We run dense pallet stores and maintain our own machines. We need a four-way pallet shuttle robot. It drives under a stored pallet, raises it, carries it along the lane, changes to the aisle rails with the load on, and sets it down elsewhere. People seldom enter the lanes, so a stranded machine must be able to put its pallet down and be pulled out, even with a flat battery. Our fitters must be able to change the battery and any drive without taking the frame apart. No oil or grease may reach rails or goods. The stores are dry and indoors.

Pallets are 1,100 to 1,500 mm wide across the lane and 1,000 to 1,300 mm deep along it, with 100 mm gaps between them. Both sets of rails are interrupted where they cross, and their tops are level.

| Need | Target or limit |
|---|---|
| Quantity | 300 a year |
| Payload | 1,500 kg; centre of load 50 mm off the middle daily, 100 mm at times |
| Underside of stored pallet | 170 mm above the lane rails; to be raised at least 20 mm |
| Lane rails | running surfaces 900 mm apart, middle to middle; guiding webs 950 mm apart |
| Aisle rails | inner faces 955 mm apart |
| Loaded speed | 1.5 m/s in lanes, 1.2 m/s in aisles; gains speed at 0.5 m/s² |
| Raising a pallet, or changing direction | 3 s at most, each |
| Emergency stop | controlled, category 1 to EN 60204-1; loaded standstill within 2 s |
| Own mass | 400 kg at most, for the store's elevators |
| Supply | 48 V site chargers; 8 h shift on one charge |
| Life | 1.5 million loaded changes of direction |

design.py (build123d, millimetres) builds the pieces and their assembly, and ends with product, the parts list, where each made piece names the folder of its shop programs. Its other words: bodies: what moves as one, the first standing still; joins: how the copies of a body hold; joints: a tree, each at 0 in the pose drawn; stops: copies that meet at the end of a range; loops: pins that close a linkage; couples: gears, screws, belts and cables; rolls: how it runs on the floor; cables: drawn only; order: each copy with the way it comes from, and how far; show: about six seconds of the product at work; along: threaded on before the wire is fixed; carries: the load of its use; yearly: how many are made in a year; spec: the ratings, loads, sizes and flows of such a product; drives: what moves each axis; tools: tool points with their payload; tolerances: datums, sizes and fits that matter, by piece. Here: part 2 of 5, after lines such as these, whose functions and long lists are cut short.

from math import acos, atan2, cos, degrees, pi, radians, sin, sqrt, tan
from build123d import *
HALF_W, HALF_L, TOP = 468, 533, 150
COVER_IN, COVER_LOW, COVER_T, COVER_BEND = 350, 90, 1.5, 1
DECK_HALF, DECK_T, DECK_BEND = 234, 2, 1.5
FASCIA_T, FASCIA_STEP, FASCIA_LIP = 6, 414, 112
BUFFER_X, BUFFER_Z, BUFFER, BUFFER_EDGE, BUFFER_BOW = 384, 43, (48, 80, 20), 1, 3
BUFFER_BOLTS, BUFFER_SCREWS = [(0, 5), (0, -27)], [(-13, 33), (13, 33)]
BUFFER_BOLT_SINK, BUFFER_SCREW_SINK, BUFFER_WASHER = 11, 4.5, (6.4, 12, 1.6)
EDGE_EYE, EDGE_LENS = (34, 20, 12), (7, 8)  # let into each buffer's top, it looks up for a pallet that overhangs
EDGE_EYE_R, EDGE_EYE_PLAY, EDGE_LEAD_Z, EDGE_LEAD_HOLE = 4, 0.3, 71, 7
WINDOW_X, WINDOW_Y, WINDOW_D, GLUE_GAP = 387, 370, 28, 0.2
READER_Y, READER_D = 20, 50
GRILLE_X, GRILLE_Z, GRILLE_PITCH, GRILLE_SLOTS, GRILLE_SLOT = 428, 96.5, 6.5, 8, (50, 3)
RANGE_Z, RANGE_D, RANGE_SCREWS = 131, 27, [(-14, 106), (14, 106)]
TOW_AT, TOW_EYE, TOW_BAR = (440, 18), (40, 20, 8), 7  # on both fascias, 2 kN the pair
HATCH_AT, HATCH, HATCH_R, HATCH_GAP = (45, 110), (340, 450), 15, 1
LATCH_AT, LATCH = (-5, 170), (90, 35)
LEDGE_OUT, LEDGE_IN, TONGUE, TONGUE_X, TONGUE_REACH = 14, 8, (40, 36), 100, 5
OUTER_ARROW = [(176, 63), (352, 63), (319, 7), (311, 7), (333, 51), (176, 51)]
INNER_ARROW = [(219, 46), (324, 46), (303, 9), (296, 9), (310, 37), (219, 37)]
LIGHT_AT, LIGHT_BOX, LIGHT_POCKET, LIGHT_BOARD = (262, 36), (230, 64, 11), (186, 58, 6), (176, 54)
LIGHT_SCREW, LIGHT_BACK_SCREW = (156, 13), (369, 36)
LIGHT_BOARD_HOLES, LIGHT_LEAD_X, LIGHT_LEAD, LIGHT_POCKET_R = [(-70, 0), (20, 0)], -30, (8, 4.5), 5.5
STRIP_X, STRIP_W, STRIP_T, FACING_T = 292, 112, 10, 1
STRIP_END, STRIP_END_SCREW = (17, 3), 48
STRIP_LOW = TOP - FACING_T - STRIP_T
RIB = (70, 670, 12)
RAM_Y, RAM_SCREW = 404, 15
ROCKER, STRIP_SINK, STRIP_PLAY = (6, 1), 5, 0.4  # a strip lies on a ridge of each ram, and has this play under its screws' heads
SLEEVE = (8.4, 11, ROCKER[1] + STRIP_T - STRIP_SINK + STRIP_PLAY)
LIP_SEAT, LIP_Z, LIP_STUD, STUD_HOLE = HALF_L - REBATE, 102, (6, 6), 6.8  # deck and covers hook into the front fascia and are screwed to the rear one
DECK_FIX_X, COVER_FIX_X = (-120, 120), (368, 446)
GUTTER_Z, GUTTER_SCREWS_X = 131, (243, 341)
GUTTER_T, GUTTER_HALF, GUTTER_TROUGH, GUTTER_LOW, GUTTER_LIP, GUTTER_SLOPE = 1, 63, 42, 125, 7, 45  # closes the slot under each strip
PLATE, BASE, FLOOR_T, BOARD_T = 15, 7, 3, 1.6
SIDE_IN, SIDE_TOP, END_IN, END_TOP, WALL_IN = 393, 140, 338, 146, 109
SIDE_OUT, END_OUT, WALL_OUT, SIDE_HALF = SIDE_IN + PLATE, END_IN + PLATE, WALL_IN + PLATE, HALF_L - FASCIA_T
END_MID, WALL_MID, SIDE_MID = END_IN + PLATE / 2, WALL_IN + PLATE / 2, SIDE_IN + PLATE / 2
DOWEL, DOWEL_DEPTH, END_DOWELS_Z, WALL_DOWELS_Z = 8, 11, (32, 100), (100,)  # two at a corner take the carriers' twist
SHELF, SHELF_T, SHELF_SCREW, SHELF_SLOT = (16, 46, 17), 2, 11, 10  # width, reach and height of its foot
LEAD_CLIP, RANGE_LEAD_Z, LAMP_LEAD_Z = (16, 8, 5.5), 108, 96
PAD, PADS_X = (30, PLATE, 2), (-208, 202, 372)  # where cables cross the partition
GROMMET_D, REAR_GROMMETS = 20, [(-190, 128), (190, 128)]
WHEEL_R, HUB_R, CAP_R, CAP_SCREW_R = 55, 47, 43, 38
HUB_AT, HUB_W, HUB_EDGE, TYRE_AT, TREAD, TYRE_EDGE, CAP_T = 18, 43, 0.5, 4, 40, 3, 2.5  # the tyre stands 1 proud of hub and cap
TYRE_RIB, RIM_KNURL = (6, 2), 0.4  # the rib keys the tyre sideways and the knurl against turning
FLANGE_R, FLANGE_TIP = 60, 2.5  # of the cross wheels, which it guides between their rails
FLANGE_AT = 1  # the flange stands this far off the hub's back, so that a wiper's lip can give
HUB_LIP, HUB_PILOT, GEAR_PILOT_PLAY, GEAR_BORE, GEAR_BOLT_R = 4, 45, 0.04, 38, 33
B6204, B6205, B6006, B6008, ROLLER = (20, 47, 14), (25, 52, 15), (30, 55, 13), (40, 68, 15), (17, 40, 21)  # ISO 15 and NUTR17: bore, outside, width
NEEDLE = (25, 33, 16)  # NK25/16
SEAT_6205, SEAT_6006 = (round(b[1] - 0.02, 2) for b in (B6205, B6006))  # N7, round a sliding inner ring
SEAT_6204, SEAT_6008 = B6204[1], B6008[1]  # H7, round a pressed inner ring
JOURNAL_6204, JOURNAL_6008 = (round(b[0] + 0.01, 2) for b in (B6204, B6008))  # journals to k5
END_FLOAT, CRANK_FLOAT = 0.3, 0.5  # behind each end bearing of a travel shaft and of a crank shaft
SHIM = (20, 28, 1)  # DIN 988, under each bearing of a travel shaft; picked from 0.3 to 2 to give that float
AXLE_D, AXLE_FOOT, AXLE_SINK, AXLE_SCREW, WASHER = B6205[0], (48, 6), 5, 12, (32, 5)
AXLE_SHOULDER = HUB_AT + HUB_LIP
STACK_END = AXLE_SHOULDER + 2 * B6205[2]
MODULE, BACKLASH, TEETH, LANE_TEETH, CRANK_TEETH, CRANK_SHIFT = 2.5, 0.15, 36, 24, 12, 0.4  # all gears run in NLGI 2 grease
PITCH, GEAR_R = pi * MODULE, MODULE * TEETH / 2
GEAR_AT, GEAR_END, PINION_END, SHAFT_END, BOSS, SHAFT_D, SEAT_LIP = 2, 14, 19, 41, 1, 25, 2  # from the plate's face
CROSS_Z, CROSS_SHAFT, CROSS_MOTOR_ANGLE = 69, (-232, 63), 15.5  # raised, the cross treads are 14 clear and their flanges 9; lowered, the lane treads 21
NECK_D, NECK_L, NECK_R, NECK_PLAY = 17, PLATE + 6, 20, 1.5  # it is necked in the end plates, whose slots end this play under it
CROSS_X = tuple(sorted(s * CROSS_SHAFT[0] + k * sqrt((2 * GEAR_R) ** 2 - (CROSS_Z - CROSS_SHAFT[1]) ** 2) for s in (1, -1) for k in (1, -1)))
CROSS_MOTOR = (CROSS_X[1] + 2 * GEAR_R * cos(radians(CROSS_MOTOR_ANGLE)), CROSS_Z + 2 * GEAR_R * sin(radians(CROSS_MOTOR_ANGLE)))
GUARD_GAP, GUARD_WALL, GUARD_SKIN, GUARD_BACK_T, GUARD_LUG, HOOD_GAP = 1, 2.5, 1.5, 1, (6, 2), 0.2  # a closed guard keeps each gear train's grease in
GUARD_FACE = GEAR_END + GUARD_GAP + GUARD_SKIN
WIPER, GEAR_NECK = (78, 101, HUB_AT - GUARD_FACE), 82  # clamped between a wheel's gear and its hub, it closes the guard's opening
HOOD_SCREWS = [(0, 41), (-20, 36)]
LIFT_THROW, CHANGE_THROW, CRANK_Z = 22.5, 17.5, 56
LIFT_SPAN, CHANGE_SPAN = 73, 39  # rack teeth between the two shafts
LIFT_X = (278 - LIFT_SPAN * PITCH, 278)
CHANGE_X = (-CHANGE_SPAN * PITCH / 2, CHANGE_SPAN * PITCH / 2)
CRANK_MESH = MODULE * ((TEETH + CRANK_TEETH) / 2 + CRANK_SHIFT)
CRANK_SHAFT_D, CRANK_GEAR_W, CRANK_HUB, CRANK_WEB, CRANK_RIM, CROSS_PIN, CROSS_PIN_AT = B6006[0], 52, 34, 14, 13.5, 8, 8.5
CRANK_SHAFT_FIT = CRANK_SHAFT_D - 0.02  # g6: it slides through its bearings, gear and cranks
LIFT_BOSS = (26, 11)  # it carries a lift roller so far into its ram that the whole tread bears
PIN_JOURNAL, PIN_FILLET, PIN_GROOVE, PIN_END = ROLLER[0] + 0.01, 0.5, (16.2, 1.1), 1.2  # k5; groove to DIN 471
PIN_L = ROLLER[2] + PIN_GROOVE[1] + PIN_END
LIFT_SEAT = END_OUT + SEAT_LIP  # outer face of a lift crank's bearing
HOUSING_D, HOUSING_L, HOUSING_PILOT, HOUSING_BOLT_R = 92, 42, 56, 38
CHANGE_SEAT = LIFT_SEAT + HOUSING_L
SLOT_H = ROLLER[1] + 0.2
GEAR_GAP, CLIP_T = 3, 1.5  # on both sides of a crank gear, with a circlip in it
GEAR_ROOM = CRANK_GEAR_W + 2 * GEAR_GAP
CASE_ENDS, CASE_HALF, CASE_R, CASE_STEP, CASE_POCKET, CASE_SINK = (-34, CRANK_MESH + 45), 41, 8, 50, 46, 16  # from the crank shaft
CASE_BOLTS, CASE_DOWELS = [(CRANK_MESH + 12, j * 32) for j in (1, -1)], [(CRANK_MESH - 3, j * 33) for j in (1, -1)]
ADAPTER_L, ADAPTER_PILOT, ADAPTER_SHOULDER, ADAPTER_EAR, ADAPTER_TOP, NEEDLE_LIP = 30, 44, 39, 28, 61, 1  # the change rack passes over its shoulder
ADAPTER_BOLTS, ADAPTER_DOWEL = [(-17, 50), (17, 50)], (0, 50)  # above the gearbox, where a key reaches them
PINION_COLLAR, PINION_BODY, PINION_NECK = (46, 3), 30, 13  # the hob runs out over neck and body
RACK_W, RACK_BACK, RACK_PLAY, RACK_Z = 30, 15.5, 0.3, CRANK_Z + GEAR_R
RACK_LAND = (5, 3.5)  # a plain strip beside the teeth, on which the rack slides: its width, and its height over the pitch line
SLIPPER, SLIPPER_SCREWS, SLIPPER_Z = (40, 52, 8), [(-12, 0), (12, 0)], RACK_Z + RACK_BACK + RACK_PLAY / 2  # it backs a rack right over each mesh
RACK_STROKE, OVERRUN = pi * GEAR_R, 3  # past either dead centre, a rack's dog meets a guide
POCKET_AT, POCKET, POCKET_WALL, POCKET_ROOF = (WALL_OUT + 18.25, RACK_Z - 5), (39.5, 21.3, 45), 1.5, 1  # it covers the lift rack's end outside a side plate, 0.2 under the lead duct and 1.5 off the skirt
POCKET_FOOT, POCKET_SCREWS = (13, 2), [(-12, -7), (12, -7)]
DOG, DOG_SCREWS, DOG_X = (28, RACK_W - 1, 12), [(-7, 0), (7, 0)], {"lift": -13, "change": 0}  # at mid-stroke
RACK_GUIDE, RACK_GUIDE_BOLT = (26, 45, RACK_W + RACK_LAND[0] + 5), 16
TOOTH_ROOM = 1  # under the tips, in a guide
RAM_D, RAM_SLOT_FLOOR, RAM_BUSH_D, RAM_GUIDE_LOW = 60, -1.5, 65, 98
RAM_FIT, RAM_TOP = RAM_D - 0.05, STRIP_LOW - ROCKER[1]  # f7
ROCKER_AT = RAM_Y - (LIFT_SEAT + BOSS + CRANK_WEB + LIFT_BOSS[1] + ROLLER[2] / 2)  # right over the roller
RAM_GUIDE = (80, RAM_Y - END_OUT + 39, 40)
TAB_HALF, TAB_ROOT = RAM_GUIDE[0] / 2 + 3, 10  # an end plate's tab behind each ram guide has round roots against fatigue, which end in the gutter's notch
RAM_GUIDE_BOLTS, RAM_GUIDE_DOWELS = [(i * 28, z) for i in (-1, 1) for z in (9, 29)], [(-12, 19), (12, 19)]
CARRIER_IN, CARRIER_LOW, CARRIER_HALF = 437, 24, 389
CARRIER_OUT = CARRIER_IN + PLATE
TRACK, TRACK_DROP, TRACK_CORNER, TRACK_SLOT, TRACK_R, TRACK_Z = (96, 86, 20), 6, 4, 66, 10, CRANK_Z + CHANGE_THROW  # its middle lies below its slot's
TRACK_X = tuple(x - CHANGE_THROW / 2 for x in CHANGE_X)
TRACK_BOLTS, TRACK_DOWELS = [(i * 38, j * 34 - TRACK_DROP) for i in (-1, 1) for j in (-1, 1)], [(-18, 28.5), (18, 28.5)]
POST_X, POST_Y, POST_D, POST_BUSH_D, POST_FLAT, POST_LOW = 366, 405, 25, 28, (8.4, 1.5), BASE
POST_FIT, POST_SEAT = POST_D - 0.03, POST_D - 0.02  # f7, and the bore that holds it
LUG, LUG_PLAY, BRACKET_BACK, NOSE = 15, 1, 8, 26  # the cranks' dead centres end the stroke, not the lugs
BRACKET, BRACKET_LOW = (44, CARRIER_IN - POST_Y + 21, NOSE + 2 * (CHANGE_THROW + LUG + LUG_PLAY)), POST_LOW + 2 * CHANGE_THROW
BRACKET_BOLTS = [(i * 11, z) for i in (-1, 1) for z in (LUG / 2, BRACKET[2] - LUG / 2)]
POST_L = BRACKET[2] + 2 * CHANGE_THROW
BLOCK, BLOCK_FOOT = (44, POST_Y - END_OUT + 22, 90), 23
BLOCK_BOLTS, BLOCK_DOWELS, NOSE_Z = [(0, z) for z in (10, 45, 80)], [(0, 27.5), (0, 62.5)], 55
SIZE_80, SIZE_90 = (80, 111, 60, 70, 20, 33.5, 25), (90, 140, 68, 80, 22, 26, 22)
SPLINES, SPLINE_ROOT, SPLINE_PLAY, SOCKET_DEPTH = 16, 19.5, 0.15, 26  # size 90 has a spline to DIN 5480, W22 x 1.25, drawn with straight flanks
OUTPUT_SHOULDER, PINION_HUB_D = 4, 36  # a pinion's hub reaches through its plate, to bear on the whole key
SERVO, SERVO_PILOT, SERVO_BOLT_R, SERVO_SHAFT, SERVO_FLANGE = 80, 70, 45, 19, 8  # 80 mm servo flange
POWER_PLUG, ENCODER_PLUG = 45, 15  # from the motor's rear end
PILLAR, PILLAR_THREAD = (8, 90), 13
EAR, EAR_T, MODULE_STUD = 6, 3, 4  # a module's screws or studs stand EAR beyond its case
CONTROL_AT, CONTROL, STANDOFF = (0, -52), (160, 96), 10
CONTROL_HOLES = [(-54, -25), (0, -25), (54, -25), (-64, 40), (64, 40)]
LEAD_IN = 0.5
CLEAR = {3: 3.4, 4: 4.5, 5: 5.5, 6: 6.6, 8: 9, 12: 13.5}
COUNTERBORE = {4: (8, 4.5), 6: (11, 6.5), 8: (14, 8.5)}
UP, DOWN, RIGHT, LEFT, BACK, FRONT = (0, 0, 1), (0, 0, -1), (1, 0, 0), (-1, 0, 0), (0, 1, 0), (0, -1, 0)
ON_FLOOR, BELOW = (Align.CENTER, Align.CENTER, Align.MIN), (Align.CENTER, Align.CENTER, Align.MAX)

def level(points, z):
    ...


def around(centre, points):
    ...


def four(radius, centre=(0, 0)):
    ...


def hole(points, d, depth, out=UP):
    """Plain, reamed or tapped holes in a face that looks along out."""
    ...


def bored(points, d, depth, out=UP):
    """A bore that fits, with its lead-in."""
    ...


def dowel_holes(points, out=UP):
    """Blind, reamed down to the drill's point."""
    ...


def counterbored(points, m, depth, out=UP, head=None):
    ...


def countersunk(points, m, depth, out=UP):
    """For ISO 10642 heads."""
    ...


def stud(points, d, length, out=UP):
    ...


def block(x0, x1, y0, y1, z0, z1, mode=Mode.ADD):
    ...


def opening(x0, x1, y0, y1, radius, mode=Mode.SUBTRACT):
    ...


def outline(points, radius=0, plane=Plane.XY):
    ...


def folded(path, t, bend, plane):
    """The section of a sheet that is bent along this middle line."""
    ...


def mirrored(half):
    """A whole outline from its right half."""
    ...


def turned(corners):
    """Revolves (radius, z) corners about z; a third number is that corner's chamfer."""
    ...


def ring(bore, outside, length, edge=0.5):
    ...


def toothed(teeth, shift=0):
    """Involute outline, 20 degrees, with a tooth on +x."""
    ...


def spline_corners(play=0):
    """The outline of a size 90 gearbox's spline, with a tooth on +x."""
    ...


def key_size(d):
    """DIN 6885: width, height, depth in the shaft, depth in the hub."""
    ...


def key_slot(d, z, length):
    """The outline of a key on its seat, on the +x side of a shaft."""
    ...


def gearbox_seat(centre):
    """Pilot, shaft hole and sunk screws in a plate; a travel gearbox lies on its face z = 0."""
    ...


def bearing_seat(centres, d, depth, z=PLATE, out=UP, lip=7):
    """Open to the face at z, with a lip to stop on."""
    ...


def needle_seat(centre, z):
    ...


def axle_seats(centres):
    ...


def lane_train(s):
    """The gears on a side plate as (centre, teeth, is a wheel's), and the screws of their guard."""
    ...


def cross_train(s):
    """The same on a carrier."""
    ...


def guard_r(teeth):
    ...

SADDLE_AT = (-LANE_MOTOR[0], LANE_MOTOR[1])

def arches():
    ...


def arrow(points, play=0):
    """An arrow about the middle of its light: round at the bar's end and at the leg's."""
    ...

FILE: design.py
def make_tow_eye():
    """The ends of its legs lie on y = 0."""
    half, reach = TOW_EYE[0] / 2, TOW_EYE[1]
    with BuildPart() as part:
        with BuildSketch():
            opening(-half, half, -reach, reach, TOW_BAR + 4, Mode.ADD)
            opening(TOW_BAR - half, half - TOW_BAR, -reach, reach - TOW_BAR, 4)
            split(bisect_by=Plane.XZ, keep=Keep.BOTTOM)
        extrude(amount=TOW_EYE[2])
    return part.part


def lens(points):
    with BuildPart() as part:
        extrude(arrow(points, GLUE_GAP), FASCIA_T, dir=UP)
    return part.part


def make_outer_arrow():
    return lens(OUTER_ARROW)


def make_inner_arrow():
    return lens(INNER_ARROW)


def make_light_housing():
    x, y = LIGHT_SCREW[0] - LIGHT_AT[0], LIGHT_SCREW[1] - LIGHT_AT[1]
    with BuildPart() as part:
        Box(*LIGHT_BOX, align=ON_FLOOR)
        with BuildSketch(Plane.XY.offset(LIGHT_BOX[2])):
            RectangleRounded(*LIGHT_POCKET[:2], LIGHT_POCKET_R)
        extrude(amount=-LIGHT_POCKET[2], mode=Mode.SUBTRACT)
        block(LIGHT_LEAD_X - LIGHT_LEAD[0] / 2, LIGHT_LEAD_X + LIGHT_LEAD[0] / 2, -LIGHT_BOX[1], LIGHT_BOX[1], LIGHT_BOX[2] - LIGHT_LEAD[1], LIGHT_BOX[2], Mode.SUBTRACT)
        hole(level([(x, y), (x, -y), (LIGHT_BACK_SCREW[0] - LIGHT_AT[0], 0)], LIGHT_BOX[2]), 6, LIGHT_BOX[2])
        hole(level(LIGHT_BOARD_HOLES, LIGHT_BOX[2]), 3, LIGHT_BOX[2])
    return part.part


def board(size, holes):
    with BuildPart() as part:
        with BuildSketch():
            RectangleRounded(*size, 3)
        extrude(amount=BOARD_T)
        hole(level(holes, BOARD_T), 3.2, BOARD_T)
    return part.part


def make_light_board():
    return board(LIGHT_BOARD, LIGHT_BOARD_HOLES)


def make_controller_board():
    return board(CONTROL, CONTROL_HOLES)


def buffer_outline():
    x, y = BUFFER[0] / 2, BUFFER[1] / 2
    with BuildSketch() as sketch:
        with BuildLine():
            Polyline((x, BUFFER_BOW - y), (x, y), (-x, y), (-x, BUFFER_BOW - y))
            ThreePointArc((-x, BUFFER_BOW - y), (0, -y), (x, BUFFER_BOW - y))
        make_face()
    return sketch.sketch


def edge_eye_room(play):
    """It runs out past the buffer's top."""
    with BuildSketch() as sketch:
        opening(-EDGE_EYE[0] / 2 - play, EDGE_EYE[0] / 2 + play, BUFFER[1] / 2 - EDGE_EYE[1] - play, BUFFER[1] / 2 + EDGE_EYE_R + 1, EDGE_EYE_R, Mode.ADD)
    return sketch.sketch


def make_buffer():
    with BuildPart() as part:
        extrude(buffer_outline(), BUFFER[2], dir=UP)
        chamfer(part.faces().sort_by(Axis.Z)[-1].edges(), BUFFER_EDGE)
        extrude(edge_eye_room(EDGE_EYE_PLAY), EDGE_EYE[2], mode=Mode.SUBTRACT)
        counterbored(level(BUFFER_BOLTS, BUFFER[2]), 6, BUFFER[2], head=(13, BUFFER_BOLT_SINK))
        counterbored(level(BUFFER_SCREWS, BUFFER[2]), 4, BUFFER[2], head=(8, BUFFER_SCREW_SINK))
    return part.part


def make_gutter():
    """z = 0 is screwed on the cross plates; its trough clears the strip's rib."""
    t, edge, deep = GUTTER_T, GUTTER_HALF - GUTTER_T / 2, GUTTER_Z - GUTTER_LOW
    floor = GUTTER_TROUGH - deep / tan(radians(GUTTER_SLOPE))
    with BuildPart() as part:
        extrude(folded(mirrored([(edge, GUTTER_LIP), (edge, t / 2), (GUTTER_TROUGH, t / 2), (floor, t / 2 - deep)]), t, t, Plane.XZ), END_OUT, both=True)
        for e in (1, -1):
            block(-TAB_HALF, TAB_HALF, e * (END_IN - 1), e * END_OUT, -TOP, TOP, Mode.SUBTRACT)
        hole([(x - STRIP_X, y, t) for x in GUTTER_SCREWS_X for y in (END_MID, -END_MID, -WALL_MID)], CLEAR[5], t)
    return part.part


def cover(s):
    """z = 0 is the top, x = 0 the edge beside the strip; the rear lies toward s times y."""
    t, wide, deep, corner = COVER_T, HALF_W - COVER_IN, TOP - COVER_LOW, COVER_T + COVER_BEND
    ends = {s: LIP_SEAT + t, -s: HALF_L}
    with BuildPart() as part:
        extrude(folded([(t / 2, STRIP_LOW - TOP), (t / 2, -t / 2), (wide - t / 2, -t / 2), (wide - t / 2, -deep)], t, COVER_BEND, Plane.XZ.offset(ends[-1] - corner)), ends[1] + ends[-1] - 2 * corner, dir=BACK)
        block(wide - t, wide, t + 0.2 - ends[-1], ends[1] - t - 0.2, -deep, -corner)
        for e, end in ends.items():
            extrude(folded([(e * (end - 10), -t / 2), (e * (end - t / 2), -t / 2), (e * (end - t / 2), -deep)], t, COVER_BEND, Plane.YZ.offset(wide / 2)), wide / 2 - corner, both=True)
            block(0, wide, e * end, e * (end - t), -deep, -corner)
        hole([(x - COVER_IN, s * ends[s], LIP_Z - TOP) for x in COVER_FIX_X], CLEAR[5], t, (0, s, 0))
        extrude(Plane.YZ.offset(wide) * Pos(0, -TOP) * arches(), -t, dir=RIGHT, mode=Mode.SUBTRACT)
        hole([(WINDOW_X - COVER_IN, e * WINDOW_Y, 0) for e in (1, -1)], WINDOW_D, t)
        if s > 0:
            hole([(WINDOW_X - COVER_IN, READER_Y, 0)], READER_D, t)
        else:
            with BuildSketch(Plane.XZ.offset(-HALF_L)) as grille:
                with Locations(*[(GRILLE_X - COVER_IN, GRILLE_Z - TOP + k * GRILLE_PITCH) for k in range(GRILLE_SLOTS)]):
                    SlotOverall(*GRILLE_SLOT)
            extrude(grille.sketch, t, mode=Mode.SUBTRACT)
    return part.part


def make_right_cover():
    return cover(1)


def make_left_cover():
    return cover(-1)


def make_window():
    with BuildPart() as part:
        turned([(0, -COVER_T), (WINDOW_D / 2 + 2, -COVER_T), (WINDOW_D / 2 + 2, 0), (WINDOW_D / 2 - GLUE_GAP, 0), (WINDOW_D / 2 - GLUE_GAP, COVER_T, 0.3), (0, COVER_T)])
    return part.part


def make_deck():
    t, deep, corner, ends = DECK_T, TOP - COVER_LOW, DECK_T + DECK_BEND, {1: LIP_SEAT + DECK_T, -1: HALF_L}
    with BuildPart() as part:
        extrude(folded(mirrored([(DECK_HALF - t / 2, STRIP_LOW - TOP), (DECK_HALF - t / 2, -t / 2)]), t, DECK_BEND, Plane.XZ.offset(HALF_L - corner)), ends[1] + HALF_L - 2 * corner, dir=BACK)
        for e, end in ends.items():
            extrude(folded([(e * (end - 10), -t / 2), (e * (end - t / 2), -t / 2), (e * (end - t / 2), -deep)], t, DECK_BEND, Plane.YZ), DECK_HALF - corner, both=True)
            block(-DECK_HALF, DECK_HALF, e * end, e * (end - t), -deep, -corner)
            hole([(0, e * end, RANGE_Z - TOP)], RANGE_D, t, (0, e, 0))
        block(1 - COVER_IN, COVER_IN - 1, -HALF_L, t - HALF_L, -deep, -STRIP_END[0] - 1)  # the front runs on under the strips
        hole([(x, ends[1], LIP_Z - TOP) for x in DECK_FIX_X], CLEAR[5], t, BACK)
        with BuildSketch():
            with Locations(HATCH_AT):
                RectangleRounded(*HATCH, HATCH_R)
        extrude(amount=-t, mode=Mode.SUBTRACT)
    return part.part


def make_hatch():
    with BuildPart() as part:
        with BuildSketch():
            RectangleRounded(HATCH[0] - 2 * HATCH_GAP, HATCH[1] - 2 * HATCH_GAP, HATCH_R - HATCH_GAP)
            with Locations(LATCH_AT):
                RectangleRounded(LATCH[0] - 4, LATCH[1] - 4, 1, mode=Mode.SUBTRACT)
        extrude(amount=DECK_T)
    return part.part


def make_hatch_ledge():
    with BuildPart() as part:
        with BuildSketch():
            RectangleRounded(HATCH[0] + 2 * LEDGE_OUT, HATCH[1] + 2 * LEDGE_OUT, HATCH_R)
            RectangleRounded(HATCH[0] - 2 * LEDGE_IN, HATCH[1] - 2 * LEDGE_IN, HATCH_R - LEDGE_IN, mode=Mode.SUBTRACT)
            for e in (1, -1):
                opening(e * TONGUE_X - TONGUE[0] / 2 - 1, e * TONGUE_X + TONGUE[0] / 2 + 1, -HATCH[1] / 2 - TONGUE_REACH - 1, 0, 1)
        extrude(amount=DECK_T)
    return part.part


def make_hatch_tongue():
    with BuildPart() as part:
        with BuildSketch():
            RectangleRounded(*TONGUE, 3)
        extrude(amount=DECK_T)
    return part.part


STRIP_HALF = HALF_L - STRIP_END[1]
STRIP_BOLTS = [(i * RAM_SCREW, j * RAM_Y) for i in (-1, 1) for j in (-1, 1)]


def make_strip():
    with BuildPart() as part:
        Box(STRIP_W, 2 * STRIP_HALF, STRIP_T, align=ON_FLOOR)
        hole(level(STRIP_BOLTS, STRIP_T), SLEEVE[1] + 0.5, STRIP_T)
        hole(level(STRIP_BOLTS, STRIP_T), 15, STRIP_SINK)
        for e in (1, -1):
            hole([(i * STRIP_END_SCREW, e * STRIP_HALF, STRIP_T / 2 - 1) for i in (1, -1)], 3, 10, (0, e, 0))
    return part.part


def make_strip_sleeve():
    """A strip's screw is tightened on this, so that the strip sags without turning its rams."""
    return ring(*SLEEVE, 0.2)


def make_strip_rib():
    with BuildPart() as part:
        Box(*RIB, align=ON_FLOOR)
    return part.part


def make_strip_facing():
    with BuildPart() as part:
        Box(STRIP_W, 2 * STRIP_HALF, FACING_T, align=ON_FLOOR)
        hole(level(STRIP_BOLTS, FACING_T), 16, FACING_T)
    return part.part


def make_strip_end():
    """y = 0 is the strip's underside."""
    with BuildPart() as part:
        with BuildSketch():
            opening(-STRIP_W / 2, STRIP_W / 2, STRIP_T + FACING_T - STRIP_END[0], STRIP_T + FACING_T, 1, Mode.ADD)
        extrude(amount=STRIP_END[1])
        countersunk([(i * STRIP_END_SCREW, STRIP_T / 2 - 1, STRIP_END[1]) for i in (1, -1)], 3, STRIP_END[1])
    return part.part


# ---- Wheels and travel gears; z points outward along the axle
CLIP_AT = HUB_LIP + 2 * B6205[2]


def hub(back):
    """back: the corners of its rim behind the tyre."""
    seat, floor, root = SEAT_6205 / 2, HUB_W - CAP_T, HUB_R - TYRE_RIB[1]
    a, b = (TYRE_AT + (TREAD - e * TYRE_RIB[0]) / 2 for e in (1, -1))
    with BuildPart() as part:
        turned([(HUB_PILOT / 2, 0, 0.5), *back, (HUB_R, a), (root, a), (root, b), (HUB_R, b),
                (HUB_R, HUB_W), (CAP_R + 0.1, HUB_W), (CAP_R + 0.1, floor), (seat, floor, 1),
                (seat, CLIP_AT + 2.15), (27.5, CLIP_AT + 2.15), (27.5, CLIP_AT), (seat, CLIP_AT), (seat, HUB_LIP), (HUB_PILOT / 2, HUB_LIP)])  # groove to DIN 472
        hole(level(four(GEAR_BOLT_R), 0), 6, 14, DOWN)
        hole([(i * CAP_SCREW_R, 0, floor) for i in (1, -1)], 3, 8)
    return part.part


def make_hub():
    return hub([(HUB_R, 0, HUB_EDGE)])

def make_cross_hub():
    return hub([(GEAR_NECK / 2, 0), (GEAR_NECK / 2 + FLANGE_AT, FLANGE_AT), (FLANGE_R, FLANGE_AT, HUB_EDGE), (FLANGE_R, FLANGE_AT + FLANGE_TIP),
                (WHEEL_R + 1, FLANGE_AT + TYRE_AT), (HUB_R, FLANGE_AT + TYRE_AT)])


def tyre(round_edges, start=0):
    with BuildPart() as part:
        with BuildSketch(Plane.XZ) as section:
            with Locations(((HUB_R + WHEEL_R) / 2, (start + TREAD) / 2)):
                Rectangle(WHEEL_R - HUB_R, TREAD - start)
            fillet(section.vertices().group_by(Axis.X)[-1].sort_by(Axis.Y)[-round_edges:], TYRE_EDGE)
            with Locations((HUB_R, TREAD / 2)):
                Rectangle(2 * TYRE_RIB[1], TYRE_RIB[0])
        revolve(axis=Axis.Z)
    return part.part


def make_tyre():
    return tyre(2)


def make_cross_tyre():
    """Its square edge lies on the hub's flange."""
    return tyre(1, FLANGE_AT)


def make_wheel_cap():
    with BuildPart() as part:
        turned([(0, 0), (CAP_R, 0), (CAP_R, CAP_T, 0.5), (0, CAP_T)])
        countersunk([(i * CAP_SCREW_R, 0, CAP_T) for i in (1, -1)], 3, CAP_T)
    return part.part


def make_axle():
    """Its foot is drawn into a bored pocket of the plate, whose face is z = 0."""
    r, end, foot, neck = AXLE_D / 2 - 0.01, STACK_END - 0.5, AXLE_FOOT[0] / 2 - 0.01, WASHER[0] / 2  # g6: its inner rings stand still
    with BuildPart() as part:
        turned([(0, -AXLE_SINK), (foot, -AXLE_SINK, 0.5), (foot, AXLE_FOOT[1] - AXLE_SINK), (neck, AXLE_FOOT[1] - AXLE_SINK, 1), (neck, AXLE_SHOULDER), (r, AXLE_SHOULDER), (r, end, 1), (0, end)])
        hole([(0, 0, -AXLE_SINK)], AXLE_SCREW, 26, DOWN)
        hole([(0, 0, end)], 8, 19)
    return part.part


def make_end_washer():
    with BuildPart() as part:
        turned([(0, 0), (WASHER[0] / 2, 0), (WASHER[0] / 2, WASHER[1], 0.5), (0, WASHER[1])])
        countersunk([(0, 0, WASHER[1])], 8, WASHER[1])
    return part.part


def make_wheel_gear():
    wide = HUB_AT - GEAR_AT
    with BuildPart() as part:
        extrude(toothed(TEETH), GEAR_END - GEAR_AT, dir=UP)
        stud([(0, 0, 0)], GEAR_NECK, wide - WIPER[2])
        stud([(0, 0, 0)], WIPER[0], wide)
        stud([(0, 0, wide)], HUB_PILOT - GEAR_PILOT_PLAY, HUB_LIP - 0.5)
        hole([(0, 0, 0)], GEAR_BORE, HUB_W, DOWN)
        counterbored(level(four(GEAR_BOLT_R), 0), 6, wide, DOWN)
    return part.part


def make_wiper():
    with BuildPart() as part:
        stud([(0, 0, 0)], *WIPER[1:])
        hole([(0, 0, WIPER[2])], WIPER[0], WIPER[2])
    return part.part


def lobes(gears, inset=0, lugs=()):
    with BuildSketch() as sketch:
        for centre, teeth, _ in gears:
            with Locations(centre):
                Circle(guard_r(teeth) - inset)
        for spot in lugs:
            with Locations(spot):
                Circle(GUARD_LUG[0])
    return sketch.sketch


def guard(gears, lugs, back=0):
    """A shell over a gear train, from back to its face; the wheels' gears go in through its front."""
    extrude(Pos(0, 0, back) * lobes(gears), GUARD_FACE - back, dir=UP)
    extrude(Pos(0, 0, back) * lobes(gears, lugs=lugs), GUARD_LUG[1], dir=UP)
    extrude(lobes(gears, GUARD_WALL), GUARD_FACE - GUARD_SKIN, dir=UP, mode=Mode.SUBTRACT)
    for centre, teeth, is_wheel in gears:
        hole(level([centre], GUARD_FACE), MODULE * (teeth + 2) + 1 if is_wheel else PINION_HUB_D + 1, GUARD_SKIN)
    hole(level(lugs, back + GUARD_LUG[1]), CLEAR[4], GUARD_LUG[1])


def over_lane_pinion(gap, mode):
    block(SADDLE_AT[0] - guard_r(LANE_TEETH) - gap, 0, SADDLE_AT[1] - gap, TOP, 0, GUARD_FACE, mode)


def lane_guard(s):
    gears, lugs = lane_train(s)
    with BuildPart() as part:
        guard(gears, lugs)
        extrude(split(lobes(gears), Plane.XZ.offset(-BASE - 2), mode=Mode.PRIVATE), GEAR_AT / 2, dir=UP)  # closes it below the side plate's edge
        if s < 0:
            over_lane_pinion(HOOD_GAP, Mode.SUBTRACT)
    return part.part


def make_right_gear_guard():
    return lane_guard(1)


def make_left_gear_guard():
    return lane_guard(-1)


def make_pinion_hood():
    """The part of the left guard that lifts out with the lane drive."""
    with BuildPart() as part:
        guard(lane_train(-1)[0], around(SADDLE_AT, HOOD_SCREWS))
        over_lane_pinion(0, Mode.INTERSECT)
    return part.part


def cross_guard(s):
    with BuildPart() as part:
        guard(*cross_train(s), GUARD_BACK_T)
    return part.part


def make_front_gear_guard():
    return cross_guard(1)


def make_rear_gear_guard():
    return cross_guard(-1)


def guard_back(s):
    """It closes a guard where this stands above its carrier."""
    gears, lugs = cross_train(s)
    with BuildPart() as part:
        with BuildSketch():
            add(lobes(gears, lugs=lugs))
            offset(amount=1)
            offset(amount=-1)  # rounds the notches between the lobes
        extrude(amount=GUARD_BACK_T)
        for centre, *_ in gears:
            hole(level([centre], GUARD_BACK_T), SIZE_80[0] + 2 if centre == CROSS_MOTOR else AXLE_FOOT[0] + 1, GUARD_BACK_T)
        hole(level(lugs, GUARD_BACK_T), CLEAR[4], GUARD_BACK_T)
    return part.part


def make_front_guard_back():
    return guard_back(1)


def make_rear_guard_back():
    return guard_back(-1)


def keyed_gear(teeth, wide, bore, hub_d=0, below=0, above=0):
    """The teeth start on z = 0; its hubs lengthen the key, and the lower one bears on an inner ring or a shoulder."""
    with BuildPart() as part:
        extrude(toothed(teeth), wide, dir=UP)
        if hub_d:
            stud([(0, 0, 0)], hub_d, below, DOWN)
            stud([(0, 0, wide)], PINION_HUB_D, above)
        bored([(0, 0, -below)], bore, below + wide + above, DOWN)
        key = key_size(bore)
        block(0, bore / 2 + key[3], -key[0] / 2, key[0] / 2, -below, wide + above, Mode.SUBTRACT)
    return part.part


def make_shaft_gear():
    return keyed_gear(TEETH, GEAR_END - GEAR_AT, B6204[0], 28, BOSS, SHAFT_END - GEAR_END)


def travel_pinion(teeth):
    return keyed_gear(teeth, GEAR_END - GEAR_AT, SIZE_80[4], PINION_HUB_D, PLATE + GEAR_AT - OUTPUT_SHOULDER, PINION_END - GEAR_END)


def make_lane_pinion():
    return travel_pinion(LANE_TEETH)


def make_cross_pinion():
    return travel_pinion(TEETH)


def make_crank_gear():
    return keyed_gear(TEETH, CRANK_GEAR_W, CRANK_SHAFT_D)


TRAVEL_KEY, TRAVEL_KEY_AT, CRANK_KEY = 36, 21, 50  # at the rated load their flanks bear 47 and 100 MPa


def travel_shaft(face):
    """face: where the outer faces of its two plates lie."""
    r, end, shoulder = JOURNAL_6204 / 2, face + SHAFT_END - 0.5, face - PLATE + SEAT_LIP - SHIM[2]
    with BuildPart() as part:
        turned([(0, -end), (r, -end, 0.5), (r, -shoulder), (SHAFT_D / 2, -shoulder), (SHAFT_D / 2, shoulder), (r, shoulder), (r, end, 0.5), (0, end)])
        for e in (1, -1):
            hole([(0, 0, e * end)], 8, 19, (0, 0, e))
            extrude(key_slot(B6204[0], e * (face + TRAVEL_KEY_AT), TRAVEL_KEY), 5, mode=Mode.SUBTRACT)
    return part.part


def make_lane_shaft():
    return travel_shaft(SIDE_OUT)


def make_cross_shaft():
    with BuildPart() as part:
        add(travel_shaft(CARRIER_OUT))
        with BuildSketch(Plane.XZ):
            with Locations(*[(NECK_D / 2, e * END_MID) for e in (1, -1)]):
                RectangleRounded(3 * NECK_R, NECK_L + 2 * NECK_R, NECK_R, align=(Align.MIN, Align.CENTER))
        revolve(axis=Axis.Z, mode=Mode.SUBTRACT)
    return part.part


# ---- Wheel carriers
CARRIER_BOLTS = [p for e in (1, -1) for p in around((e * POST_X, BRACKET_LOW), BRACKET_BOLTS)]


def on_tracks(s, points):
    return [p for x in TRACK_X for p in around((s * x, TRACK_Z), points)]


def carrier(s):
    low, high, ear = RAM_GUIDE_LOW - 1, TRACK_Z + TRACK[1] / 2 - TRACK_DROP + 4, POST_X - BRACKET[0] / 2 - 2
    with BuildPart() as part:
        with BuildSketch():
            add(outline(mirrored([(CARRIER_HALF, CARRIER_LOW), (CARRIER_HALF, BRACKET_LOW + BRACKET[2] + 3), (ear, BRACKET_LOW + BRACKET[2] + 3), (ear, low), (240, low), (220, high)]), 4))
            if s > 0:
                with Locations(CROSS_MOTOR):
                    Circle(SIZE_80[0] / 2 + 3)
                opening(5, 70, 42, 92, 12)
            else:
                opening(-75, 75, 42, 92, 12)
        extrude(amount=PLATE)
        axle_seats([(x, CROSS_Z) for x in CROSS_X])
        bearing_seat([(s * CROSS_SHAFT[0], CROSS_SHAFT[1])], SEAT_6204, PLATE - SEAT_LIP + END_FLOAT)
        hole(level(on_tracks(s, TRACK_BOLTS), PLATE), 8, PLATE)
        hole(level(on_tracks(s, TRACK_DOWELS), PLATE), DOWEL, PLATE)
        counterbored(level(CARRIER_BOLTS, PLATE), 8, PLATE)
        hole(level(cross_train(s)[1], PLATE), 4, PLATE)
        if s > 0:
            gearbox_seat(CROSS_MOTOR)
    return part.part


def make_front_carrier():
    return carrier(1)


def make_rear_carrier():
    return carrier(-1)


def make_track():
    with BuildPart() as part:
        with BuildSketch():
            with Locations((0, -TRACK_DROP)):
                RectangleRounded(*TRACK[:2], TRACK_CORNER)
            RectangleRounded(TRACK_SLOT, SLOT_H, TRACK_R, mode=Mode.SUBTRACT)
        extrude(amount=TRACK[2])
        counterbored(level(TRACK_BOLTS, TRACK[2]), 8, TRACK[2])
        hole(level(TRACK_DOWELS, TRACK[2]), DOWEL, TRACK[2])
    return part.part


def make_post_bracket():
    """The post stands on the z axis, and the back lies toward -y."""
    back, front, high = POST_Y - CARRIER_IN, POST_Y - CARRIER_IN + BRACKET[1], BRACKET[2]
    with BuildPart() as part:
        block(-BRACKET[0] / 2, BRACKET[0] / 2, back, front, 0, high)
        block(-BRACKET[0], BRACKET[0], back + BRACKET_BACK, front, LUG, high - LUG, Mode.SUBTRACT)
        bored([(0, 0, high)], POST_BUSH_D, high)
        hole([(x, back, z) for x, z in BRACKET_BOLTS], 8, 14, FRONT)
    return part.part


def make_guide_post():
    """z = 0 is its middle."""
    with BuildPart() as part:
        turned([(0, -POST_L / 2), (POST_FIT / 2, -POST_L / 2, 1), (POST_FIT / 2, POST_L / 2, 1), (0, POST_L / 2)])
        block(POST_D / 2 - POST_FLAT[1], POST_D, -POST_D, POST_D, -POST_FLAT[0] / 2, POST_FLAT[0] / 2, Mode.SUBTRACT)  # the set screw's tip sits in here
    return part.part


def guide_foot(reach, bolts, dowels):
    """The foot lies reach toward +y, on an end plate."""
    hole([(x, reach, z) for x, z in bolts], 8, 19, BACK)
    dowel_holes([(x, reach, z) for x, z in dowels], BACK)


def make_guide_block():
    half, reach = BLOCK[0] / 2, POST_Y - END_OUT
    with BuildPart() as part:
        block(-half, half, reach - BLOCK_FOOT, reach, 0, BLOCK[2])
        block(-half, half, reach - BLOCK[1], reach, NOSE_Z - NOSE / 2, NOSE_Z + NOSE / 2)
        bored([(0, 0, NOSE_Z + NOSE / 2)], POST_SEAT, NOSE)
        hole([(half, 0, NOSE_Z)], 8, half, RIGHT)
        guide_foot(reach, BLOCK_BOLTS, BLOCK_DOWELS)
    return part.part


def make_post_bush():
    return ring(POST_D + 0.05, POST_BUSH_D + 0.05, LUG, 0.4)


# ---- Cranks, racks and rams
def crank(throw, boss=(0, 0)):
    """z = 0 is the outer face of its bearing, and the roller's pin lies on +x."""
    face, rim = BOSS + CRANK_WEB, throw + CRANK_RIM
    with BuildPart() as part:
        turned([(CRANK_SHAFT_D / 2, -CRANK_HUB, 0.5), (JOURNAL_6008 / 2, -CRANK_HUB, 1), (JOURNAL_6008 / 2, 0), (23, 0), (23, BOSS), (rim, BOSS), (rim, face), (0, face),
                (0, BOSS), (CRANK_SHAFT_D / 2, BOSS)])
        if boss[1]:
            stud([(throw, 0, face)], *boss)
        root = Vector(throw, 0, face + boss[1])
        stud([root], PIN_JOURNAL, ROLLER[2])
        fillet([edge for edge in part.edges().filter_by(GeomType.CIRCLE) if edge.arc_center == root and edge.radius < ROLLER[0] / 2 + 1], PIN_FILLET)
        stud([root], PIN_GROOVE[0], PIN_L)
        stud([root + Vector(0, 0, PIN_L)], PIN_JOURNAL, PIN_END, DOWN)
        hole([(JOURNAL_6008 / 2, 0, CROSS_PIN_AT - CRANK_HUB)], CROSS_PIN, JOURNAL_6008, RIGHT)
    return part.part


def make_lift_crank():
    return crank(LIFT_THROW, LIFT_BOSS)


def make_change_crank():
    return crank(CHANGE_THROW)


LIFT_GEAR_AT, CHANGE_GEAR_AT = WALL_OUT + GEAR_ROOM / 2, WALL_IN - GEAR_ROOM / 2


def crank_shaft(seat, gear_at):
    """z = 0 is the middle of the shuttle and +z its front; the gear lies between two grooves to DIN 471."""
    r, a, b = CRANK_SHAFT_FIT / 2, gear_at - CRANK_GEAR_W / 2, gear_at + CRANK_GEAR_W / 2
    with BuildPart() as part:
        turned([(0, -seat), (r, -seat, 1), (r, a - 1.6), (14.3, a - 1.6), (14.3, a), (r, a), (r, b), (14.3, b), (14.3, b + 1.6), (r, b + 1.6), (r, seat, 1), (0, seat)])
        extrude(key_slot(CRANK_SHAFT_D, gear_at, CRANK_KEY), 5, mode=Mode.SUBTRACT)
        hole([(r, 0, e * (seat - CRANK_HUB + CROSS_PIN_AT)) for e in (1, -1)], CROSS_PIN, CRANK_SHAFT_D, RIGHT)
    return part.part


def make_lift_shaft():
    return crank_shaft(LIFT_SEAT, LIFT_GEAR_AT)


def make_change_shaft():
    return crank_shaft(CHANGE_SEAT, CHANGE_GEAR_AT)


def case_plan(reach):
    with BuildSketch() as plan:
        opening(*CASE_ENDS, -reach, CASE_HALF, CASE_R, Mode.ADD)
    return plan.sketch


def gear_case(reach=CASE_HALF):
    """Its foot is dowelled to the partition on z = 0, and its wall gives the driven crank shaft, on the z axis, and the pinion their second bearings."""
    extrude(case_plan(CASE_HALF), GEAR_ROOM)
    extrude(Pos(0, 0, GEAR_ROOM) * case_plan(reach), PLATE)
    block(CASE_ENDS[0], CASE_STEP, -CASE_HALF, CASE_HALF, 0, GEAR_ROOM, Mode.SUBTRACT)
    hole([(CRANK_MESH, 0, 0)], CASE_POCKET, GEAR_ROOM, DOWN)
    bearing_seat([(0, 0)], SEAT_6006, B6006[2], GEAR_ROOM, DOWN)
    dowel_holes(level(CASE_DOWELS, 0), DOWN)


def make_lift_gear_case():
    with BuildPart() as part:
        gear_case()
        needle_seat((CRANK_MESH, 0), GEAR_ROOM)
        counterbored(level(CASE_BOLTS, GEAR_ROOM + PLATE), 8, GEAR_ROOM + PLATE, head=(COUNTERBORE[8][0], CASE_SINK))
    return part.part


def make_change_gear_case():
    """Its -y is up, where its wall is higher for the adapter's screws."""
    with BuildPart() as part:
        gear_case(ADAPTER_TOP)
        bored([(CRANK_MESH, 0, GEAR_ROOM + PLATE)], ADAPTER_PILOT, PLATE)
        hole(level(CASE_BOLTS, 0), 8, 19, DOWN)
        hole([(CRANK_MESH + x, -y, GEAR_ROOM + PLATE) for x, y in ADAPTER_BOLTS], 8, PLATE)
        dowel_holes([(CRANK_MESH, -ADAPTER_DOWEL[1], GEAR_ROOM + PLATE)])
    return part.part


PINION_START, PINION_TIP = OUTPUT_SHOULDER + 0.5 - ADAPTER_L, MODULE * (CRANK_TEETH / 2 + 1 + CRANK_SHIFT)
PINION_TEETH_AT, PINION_JOURNAL, PINION_REACH = PLATE + GEAR_GAP, NEEDLE[0] - 0.03, 2 * PLATE + GEAR_ROOM - NEEDLE_LIP


ADAPTER_SPIGOT, ADAPTER_BORE, ADAPTER_RELIEF, ADAPTER_R = (ADAPTER_PILOT - 0.02, 4), 2 * PINION_TIP + 2, (58, 4), 7


def adapter_plan():
    half = SIZE_90[0] / 2
    return outline(mirrored([(half, -half), (half, ADAPTER_SHOULDER), (ADAPTER_EAR, ADAPTER_SHOULDER), (ADAPTER_EAR, ADAPTER_TOP)]), ADAPTER_R)


def make_gearbox_adapter():
    """z = 0 lies on a wall; one bore takes the pinion's 6008 and the gearbox's pilot. It is screwed to its gearbox aside, and to the wall from the motor's side."""
    seat = ADAPTER_L + PINION_START + B6008[2]
    with BuildPart() as part:
        extrude(adapter_plan(), ADAPTER_L, dir=DOWN)
        turned([(0, 0), (ADAPTER_SPIGOT[0] / 2, 0), (ADAPTER_SPIGOT[0] / 2, ADAPTER_SPIGOT[1], LEAD_IN), (0, ADAPTER_SPIGOT[1])])
        bored([(0, 0, -ADAPTER_L)], SEAT_6008, seat, DOWN)
        hole([(0, 0, -ADAPTER_L)], ADAPTER_RELIEF[0], seat + ADAPTER_RELIEF[1], DOWN)
        hole([(0, 0, -ADAPTER_L)], ADAPTER_BORE, ADAPTER_L + ADAPTER_SPIGOT[1], DOWN)
        counterbored(level(four(SIZE_90[3] / 2), 0), 6, ADAPTER_L)
        hole(level(ADAPTER_BOLTS, 0), CLEAR[8], ADAPTER_L)
        dowel_holes(level([ADAPTER_DOWEL], 0))
    return part.part


def make_crank_pinion():
    """Cut on its own shaft, with z = 0 as on the adapter. It runs in a bearing at each end, and the gearbox's spline gives it torque alone."""
    seat, collar, neck, journal = JOURNAL_6008 / 2, PINION_START + B6008[2], NEEDLE[0] / 2, PINION_JOURNAL / 2
    with BuildPart() as part:
        turned([(0, PINION_START), (seat, PINION_START, 0.5), (seat, collar), (PINION_COLLAR[0] / 2, collar), (PINION_COLLAR[0] / 2, collar + PINION_COLLAR[1]),
                (PINION_BODY / 2, collar + PINION_COLLAR[1]), (PINION_BODY / 2, PINION_TEETH_AT - PINION_NECK), (neck, PINION_TEETH_AT - PINION_NECK),
                (neck, PINION_TEETH_AT), (journal, PINION_TEETH_AT), (journal, PINION_REACH, 1), (0, PINION_REACH)])
        extrude(Pos(0, 0, PINION_TEETH_AT) * toothed(CRANK_TEETH, CRANK_SHIFT), CRANK_GEAR_W, dir=UP)
        hole([(0, 0, PINION_START)], SPLINE_ROOT, SOCKET_DEPTH, DOWN)
        extrude(outline(spline_corners(), plane=Plane.XY.offset(PINION_START)), SIZE_90[6], dir=UP, mode=Mode.SUBTRACT)
    return part.part


def make_crank_housing():
    seat, floor = SEAT_6008 / 2, HOUSING_L - PLATE + SEAT_LIP - CRANK_FLOAT
    with BuildPart() as part:
        turned([(23, -5), (HOUSING_PILOT / 2 - 0.02, -5, 0.5), (HOUSING_PILOT / 2 - 0.02, 0), (HOUSING_D / 2, 0, 0.5), (HOUSING_D / 2, HOUSING_L, 1), (seat, HOUSING_L, 0.5),
                (seat, floor), (30, floor), (30, floor - 2), (23, floor - 2)])
        hole(level(four(HOUSING_BOLT_R), 0), 8, 19, DOWN)
        hole([(0, HOUSING_D / 2, HOUSING_L + SEAT_LIP - CRANK_HUB + CROSS_PIN_AT)], 12, HOUSING_D, BACK)  # the cross pin is driven in and out through this
    return part.part


def rack_gaps(span):
    """Half a turn of the gears takes half their teeth."""
    return span + TEETH // 2 + 3


def dog_at(name):
    """From the left gear, with the cranks at rest."""
    return DOG_X[name] + RACK_STROKE / 2 - (LIFT_X if name == "lift" else CHANGE_X)[0]


def rack(span, dog, land):
    """y = 0 is the pitch line, with the teeth toward -y; x = 0 is the gap over the left gear. land: the z at which its plain strip starts."""
    half, lean = (PITCH / 2 + BACKLASH) / 2, tan(radians(20))
    tip, root = half + MODULE * lean, half - 1.25 * MODULE * lean
    teeth = [((k - 1) * PITCH + x, y) for k in range(rack_gaps(span)) for x, y in ((-tip, -MODULE), (-root, 1.25 * MODULE), (root, 1.25 * MODULE), (tip, -MODULE))]
    start, end = -1.5 * PITCH, (rack_gaps(span) - 1.5) * PITCH
    with BuildPart() as part:
        extrude(outline([(start, RACK_BACK), (start, -MODULE), *teeth, (end, -MODULE), (end, RACK_BACK)]), RACK_W, dir=UP)
        block(start, end, RACK_LAND[1], RACK_BACK, land, land + RACK_LAND[0])
        hole([(dog + x, RACK_BACK, RACK_W / 2) for x, _ in DOG_SCREWS], 6, 9.5, BACK)
    return part.part


def make_lift_rack():
    return rack(LIFT_SPAN, dog_at("lift"), RACK_W)


def make_change_rack():
    return rack(CHANGE_SPAN, dog_at("change"), -RACK_LAND[0])


def make_rack_dog():
    with BuildPart() as part:
        Box(*DOG, align=ON_FLOOR)
        counterbored(level(DOG_SCREWS, DOG[2]), 6, DOG[2])
    return part.part


def make_rack_slipper():
    """Its screws stand in the partition's edge, and it reaches along +y over the rack."""
    with BuildPart() as part:
        block(-SLIPPER[0] / 2, SLIPPER[0] / 2, -PLATE / 2, SLIPPER[1] - PLATE / 2, 0, SLIPPER[2])
        countersunk(level(SLIPPER_SCREWS, SLIPPER[2]), 6, SLIPPER[2])
    return part.part


GUIDE_ROOF = (RACK_BACK + MODULE + RACK_PLAY) / 2
GUIDE_CHANNELS = [(GUIDE_ROOF - RACK_BACK - MODULE - TOOTH_ROOM, RACK_W + 2 * RACK_PLAY), (GUIDE_ROOF - RACK_BACK + RACK_LAND[1] - RACK_PLAY, RACK_W + RACK_LAND[0] + RACK_PLAY)]  # floor and depth


def make_rack_guide():
    """Its channel clears the teeth, and a ledge in it carries the rack's plain strip."""
    with BuildPart() as part:
        Box(*RACK_GUIDE, align=ON_FLOOR)
        for floor, depth in GUIDE_CHANNELS:
            block(-RACK_GUIDE[0], RACK_GUIDE[0], floor, GUIDE_ROOF, 0, depth, Mode.SUBTRACT)
        hole([(0, j * RACK_GUIDE_BOLT, RACK_GUIDE[2]) for j in (1, -1)], CLEAR[8], RACK_GUIDE[2])
    return part.part


def make_rack_pocket():
    """z = 0 lies on a side plate, and y = 0 is the lower edge of the rack's opening there."""
    half, high, deep = POCKET[0] / 2, POCKET[1], POCKET[2]
    side = half + POCKET_WALL
    with BuildPart() as part:
        block(-side, side, -POCKET_WALL, high + POCKET_ROOF, 0, deep + POCKET_WALL)
        block(-side, side, -POCKET_FOOT[0], 0, 0, POCKET_FOOT[1])
        block(-half, half, 0, high, 0, deep, Mode.SUBTRACT)
        hole(level(POCKET_SCREWS, POCKET_FOOT[1]), CLEAR[4], POCKET_FOOT[1])
    return part.part


def ram_blank():
    with BuildPart() as part:
        turned([(0, 0), (RAM_FIT / 2, 0, 1), (RAM_FIT / 2, STRIP_LOW - BASE, ROCKER[1] + 1), (0, STRIP_LOW - BASE)])
    return part.part


def make_ram():
    high, slot = STRIP_LOW - BASE, CRANK_Z - LIFT_THROW - BASE
    with BuildPart() as part:
        add(ram_blank())
        block(-RAM_D, RAM_D, RAM_SLOT_FLOOR, RAM_D, slot - SLOT_H / 2, slot + SLOT_H / 2, Mode.SUBTRACT)
        for e in (1, -1):
            block(-RAM_D, RAM_D, ROCKER_AT + e * ROCKER[0] / 2, e * RAM_D, RAM_TOP - BASE, high, Mode.SUBTRACT)
        hole([(i * RAM_SCREW, 0, RAM_TOP - BASE) for i in (1, -1)], 8, 19)
    return part.part


def make_ram_guide():
    half, reach = RAM_GUIDE[0] / 2, RAM_Y - END_OUT
    with BuildPart() as part:
        block(-half, half, reach - RAM_GUIDE[1], reach, 0, RAM_GUIDE[2])
        chamfer(part.edges().filter_by(Axis.Z).group_by(Axis.Y)[0], half / 3)
        bored([(0, 0, RAM_GUIDE[2])], RAM_BUSH_D, RAM_GUIDE[2])
        guide_foot(reach, RAM_GUIDE_BOLTS, RAM_GUIDE_DOWELS)
    return part.part


def make_ram_bush():
    return ring(RAM_D + 0.08, RAM_BUSH_D + 0.07, RAM_GUIDE[2])


# ---- Standard parts
def hex_socket(z, flats, depth):
    with BuildSketch(Plane.XY.offset(z)) as sketch:
        RegularPolygon(flats / 2, 6, major_radius=False)
    extrude(sketch.sketch, -depth, mode=Mode.SUBTRACT)


def cap_screw(d, length):
    """ISO 4762"""
    head, flats = {3: (5.5, 2.5), 4: (7, 3), 6: (10, 5), 8: (13, 6)}[d]
    with BuildPart() as part:
        turned([(0, -length), (d / 2, -length, d / 12), (d / 2, 0), (head / 2, 0), (head / 2, d, d / 12), (0, d)])
        hex_socket(d, flats, 0.55 * d)
    return part.part


def button_screw(d, length):
    """ISO 7380"""
    head, flats, high = {3: 5.7, 4: 7.6, 5: 9.5, 6: 10.5, 8: 14}[d], {3: 2, 4: 2.5, 5: 3, 6: 4, 8: 5}[d], 0.55 * d
    with BuildPart() as part:
        with BuildSketch(Plane.XZ):
            with BuildLine():
                Polyline((0.65 * flats, high), (0, high), (0, -length), (d / 2, -length), (d / 2, 0), (head / 2, 0), (head / 2, 0.15 * high))
                RadiusArc((head / 2, 0.15 * high), (0.65 * flats, high), -0.6 * head)
            make_face()
        revolve(axis=Axis.Z)
        hex_socket(high, flats, 0.6 * high)
    return part.part


def sunk_screw(d, length):
    """ISO 10642"""
    with BuildPart() as part:
        turned([(0, -length), (d / 2, -length, d / 12), (d / 2, -0.62 * d), (1.12 * d, 0), (0, 0)])
        hex_socket(0, {3: 2, 4: 2.5, 6: 4, 8: 5, 12: 8}[d], 0.44 * d)
    return part.part


def set_screw(d, length):
    """ISO 4026"""
    with BuildPart() as part:
        turned([(0, -length), (d / 2, -length, 0.6), (d / 2, 0), (0, 0)])
        hex_socket(0, d / 2, d / 2)
    return part.part


def dowel(d, length):
    """ISO 2338 m6"""
    r = (d + 0.01) / 2
    with BuildPart() as part:
        turned([(0, 0), (r, 0, d / 10), (r, length, d / 10), (0, length)])
    return part.part


def make_spring_pin():
    """ISO 8752, as it sits in its hole."""
    r, long = (CROSS_PIN + 0.04) / 2, B6008[0]
    with BuildPart() as part:
        turned([(r - 1.5, 0), (r, 0, 0.8), (r, long, 0.8), (r - 1.5, long)])
        block(0, r, -0.25, 0.25, 0, long, Mode.SUBTRACT)
    return part.part


def key(d, length):
    """DIN 6885 A, where it lies on a shaft of this diameter."""
    with BuildPart() as part:
        extrude(key_slot(d, 0, length), key_size(d)[1])
    return part.part


def circlip(bore, outside, thick):
    with BuildPart() as part:
        turned([(bore / 2, 0), (outside / 2, 0), (outside / 2, thick), (bore / 2, thick)])
        block(-outside, 0, -2, 2, 0, thick, Mode.SUBTRACT)
    return part.part


def race_d(bearing):
    return bearing[0] + 0.32 * (bearing[1] - bearing[0])


def race(bearing, play=0):
    """The corners between a bearing's rings; its balls are drawn as a rib of the inner one"""
    r, wide, rib = race_d(bearing) / 2 + play, bearing[2], (bearing[1] - bearing[0]) / 16
    return [(r, 0, 0.3), (r, wide / 3 - play), (r + rib, wide / 3 - play), (r + rib, 2 * wide / 3 + play), (r, 2 * wide / 3 + play), (r, wide, 0.3)]


def inner_ring(bearing):
    with BuildPart() as part:
        turned([(bearing[0] / 2, 0, 0.3), *race(bearing), (bearing[0] / 2, bearing[2], 0.3)])
    return part.part


def outer_ring(bearing):
    with BuildPart() as part:
        turned([(bearing[1] / 2, 0, 0.3), *race(bearing, 0.05), (bearing[1] / 2, bearing[2], 0.3)])
    return part.part

def make_roller_core():
    """NUTR17: inner ring with its two side washers."""
    bore, wide, edge = ROLLER[0] / 2, ROLLER[2], PIN_FILLET + 0.1
    with BuildPart() as part:
        turned([(bore, 0, edge), (13.5, 0), (13.5, 2), (11, 2), (11, wide - 2), (13.5, wide - 2), (13.5, wide), (bore, wide, edge)])
    return part.part


def make_roller():
    outside, wide = ROLLER[1] / 2, ROLLER[2]
    with BuildPart() as part:
        turned([(13.6, 0.5), (outside, 0.5, 0.5), (outside, wide - 0.5, 0.5), (13.6, wide - 0.5), (13.6, wide - 2.05), (11.03, wide - 2.05), (11.03, 2.05), (13.6, 2.05)])
    return part.part


def make_grommet():
    """z = 0 is the plate's inner face."""
    r = GROMMET_D / 2
    with BuildPart() as part:
        turned([(r - 1.5, -2, 0.5), (r + 3, -2, 0.5), (r + 3, 0), (r + 0.15, 0), (r + 0.15, PLATE, 0.5), (r - 1.5, PLATE, 0.5)])
    return part.part


def clinch_stud(d, length):
    """Flush with the sheet's far face."""
    with BuildPart() as part:
        turned([(0, 0), (d / 2, 0), (d / 2, length, d / 10), (0, length)])
    return part.part


def nut(d, flats, high, collar):
    """ISO 10511, with the collar of its nylon ring."""
    with BuildPart() as part:
        with BuildSketch():
            RegularPolygon(flats / 2, 6, major_radius=False)
        extrude(amount=high)
        turned([(0, high), (0.47 * flats, high), (0.47 * flats, high + collar, 0.5), (0, high + collar)])
        hole([(0, 0, high + collar)], d, high + collar)
    return part.part


def cable_tie(y0, y1, z0, z1, wide):
    """Drawn tight round this room, with its head toward -y."""
    with BuildPart() as part:
        with BuildSketch(Plane.YZ):
            opening(y0 - 1, y1 + 1, z0 - 1, z1 + 1, 1.2, Mode.ADD)
            opening(y0, y1, z0, z1, 0.2)
        extrude(amount=wide / 2, both=True)
        block(-wide / 2 - 1, wide / 2 + 1, y0 - 4, y0 - 0.5, z0 + 2, z0 + 6)
    return part.part


def shelf_tie(d, wide):
    """Through a lead shelf's slot, round its tip and over the cables on it."""
    return cable_tie(-SHELF_T, d, SHELF_SLOT, SHELF[1], wide)


def make_lead_clip():
    """Its back is stuck on z = 0, and the lead runs along x."""
    with BuildPart() as part:
        Box(*LEAD_CLIP[:2], 1, align=ON_FLOOR)
        Box(LEAD_CLIP[0] / 2, 5.5, LEAD_CLIP[2], align=ON_FLOOR)
        hole([(LEAD_CLIP[0] / 2, 0, LEAD_CLIP[2] / 2)], 3.2, LEAD_CLIP[0], RIGHT)
        block(-LEAD_CLIP[0], LEAD_CLIP[0], -1, 1, LEAD_CLIP[2] / 2, LEAD_CLIP[2], Mode.SUBTRACT)
    return part.part


def make_pillar():
    with BuildPart() as part:
        with BuildSketch():
            RegularPolygon(PILLAR[0] / 2, 6, major_radius=False)
        extrude(amount=PILLAR[1])
        hole([(0, 0, 0)], MODULE_STUD, PILLAR_THREAD, DOWN)
        hole([(0, 0, PILLAR[1])], MODULE_STUD, PILLAR_THREAD)
    return part.part


def make_weld_stud():
    """ISO 13918 UT, standing on z = 0."""
    with BuildPart() as part:
        r, long = LIP_STUD[0] / 2, LIP_STUD[1]
        turned([(0, 0), (r + 0.75, 0), (r + 0.75, 0.3), (r, 0.3), (r, long, 0.8), (0, long)])
    return part.part


def make_cable_pad():
    with BuildPart() as part:
        Box(*PAD, align=ON_FLOOR)
    return part.part


def make_standoff():
    with BuildPart() as part:
        turned([(1.5, 0), (2.1, 0), (2.1, STANDOFF), (1.5, STANDOFF)])
    return part.part


# ---- Bought drives. z = 0 is the flange and the shaft points to +z
def servo_square(z, length):
    with BuildSketch(Plane.XY.offset(z)) as sketch:
        RectangleRounded(SERVO, SERVO, 8)
    return extrude(sketch.sketch, length, mode=Mode.PRIVATE)


def servo_stator(length):
    """Flange, stator, brake and encoder cap, with a power and an encoder plug."""
    with BuildPart() as part:
        add(servo_square(0, -SERVO_FLANGE))
        for start, end, flats in ((SERVO_FLANGE, length - 62, 78), (length - 62, length - 60, 74), (length - 60, length - 28, 78), (length - 28, length, 72)):
            with BuildSketch(Plane.XY.offset(-start)):
                RegularPolygon(flats / 2, 8, major_radius=False, rotation=22.5)
            extrude(amount=start - end)
        stud([(0, 0, 0)], SERVO_PILOT, 3)
        block(-9, 9, 30, SERVO / 2 + 14, POWER_PLUG - length - 9, POWER_PLUG - length + 9)
        block(-7, 7, 30, SERVO / 2 + 14, ENCODER_PLUG - length - 7, ENCODER_PLUG - length + 7)
        hole(level(four(SERVO_BOLT_R), 0), CLEAR[6], SERVO_FLANGE)
        hole([(0, 0, 3)], 20.06, length - 10)
        hole([(0, 0, -20)], 44, length - 85)
    return part.part
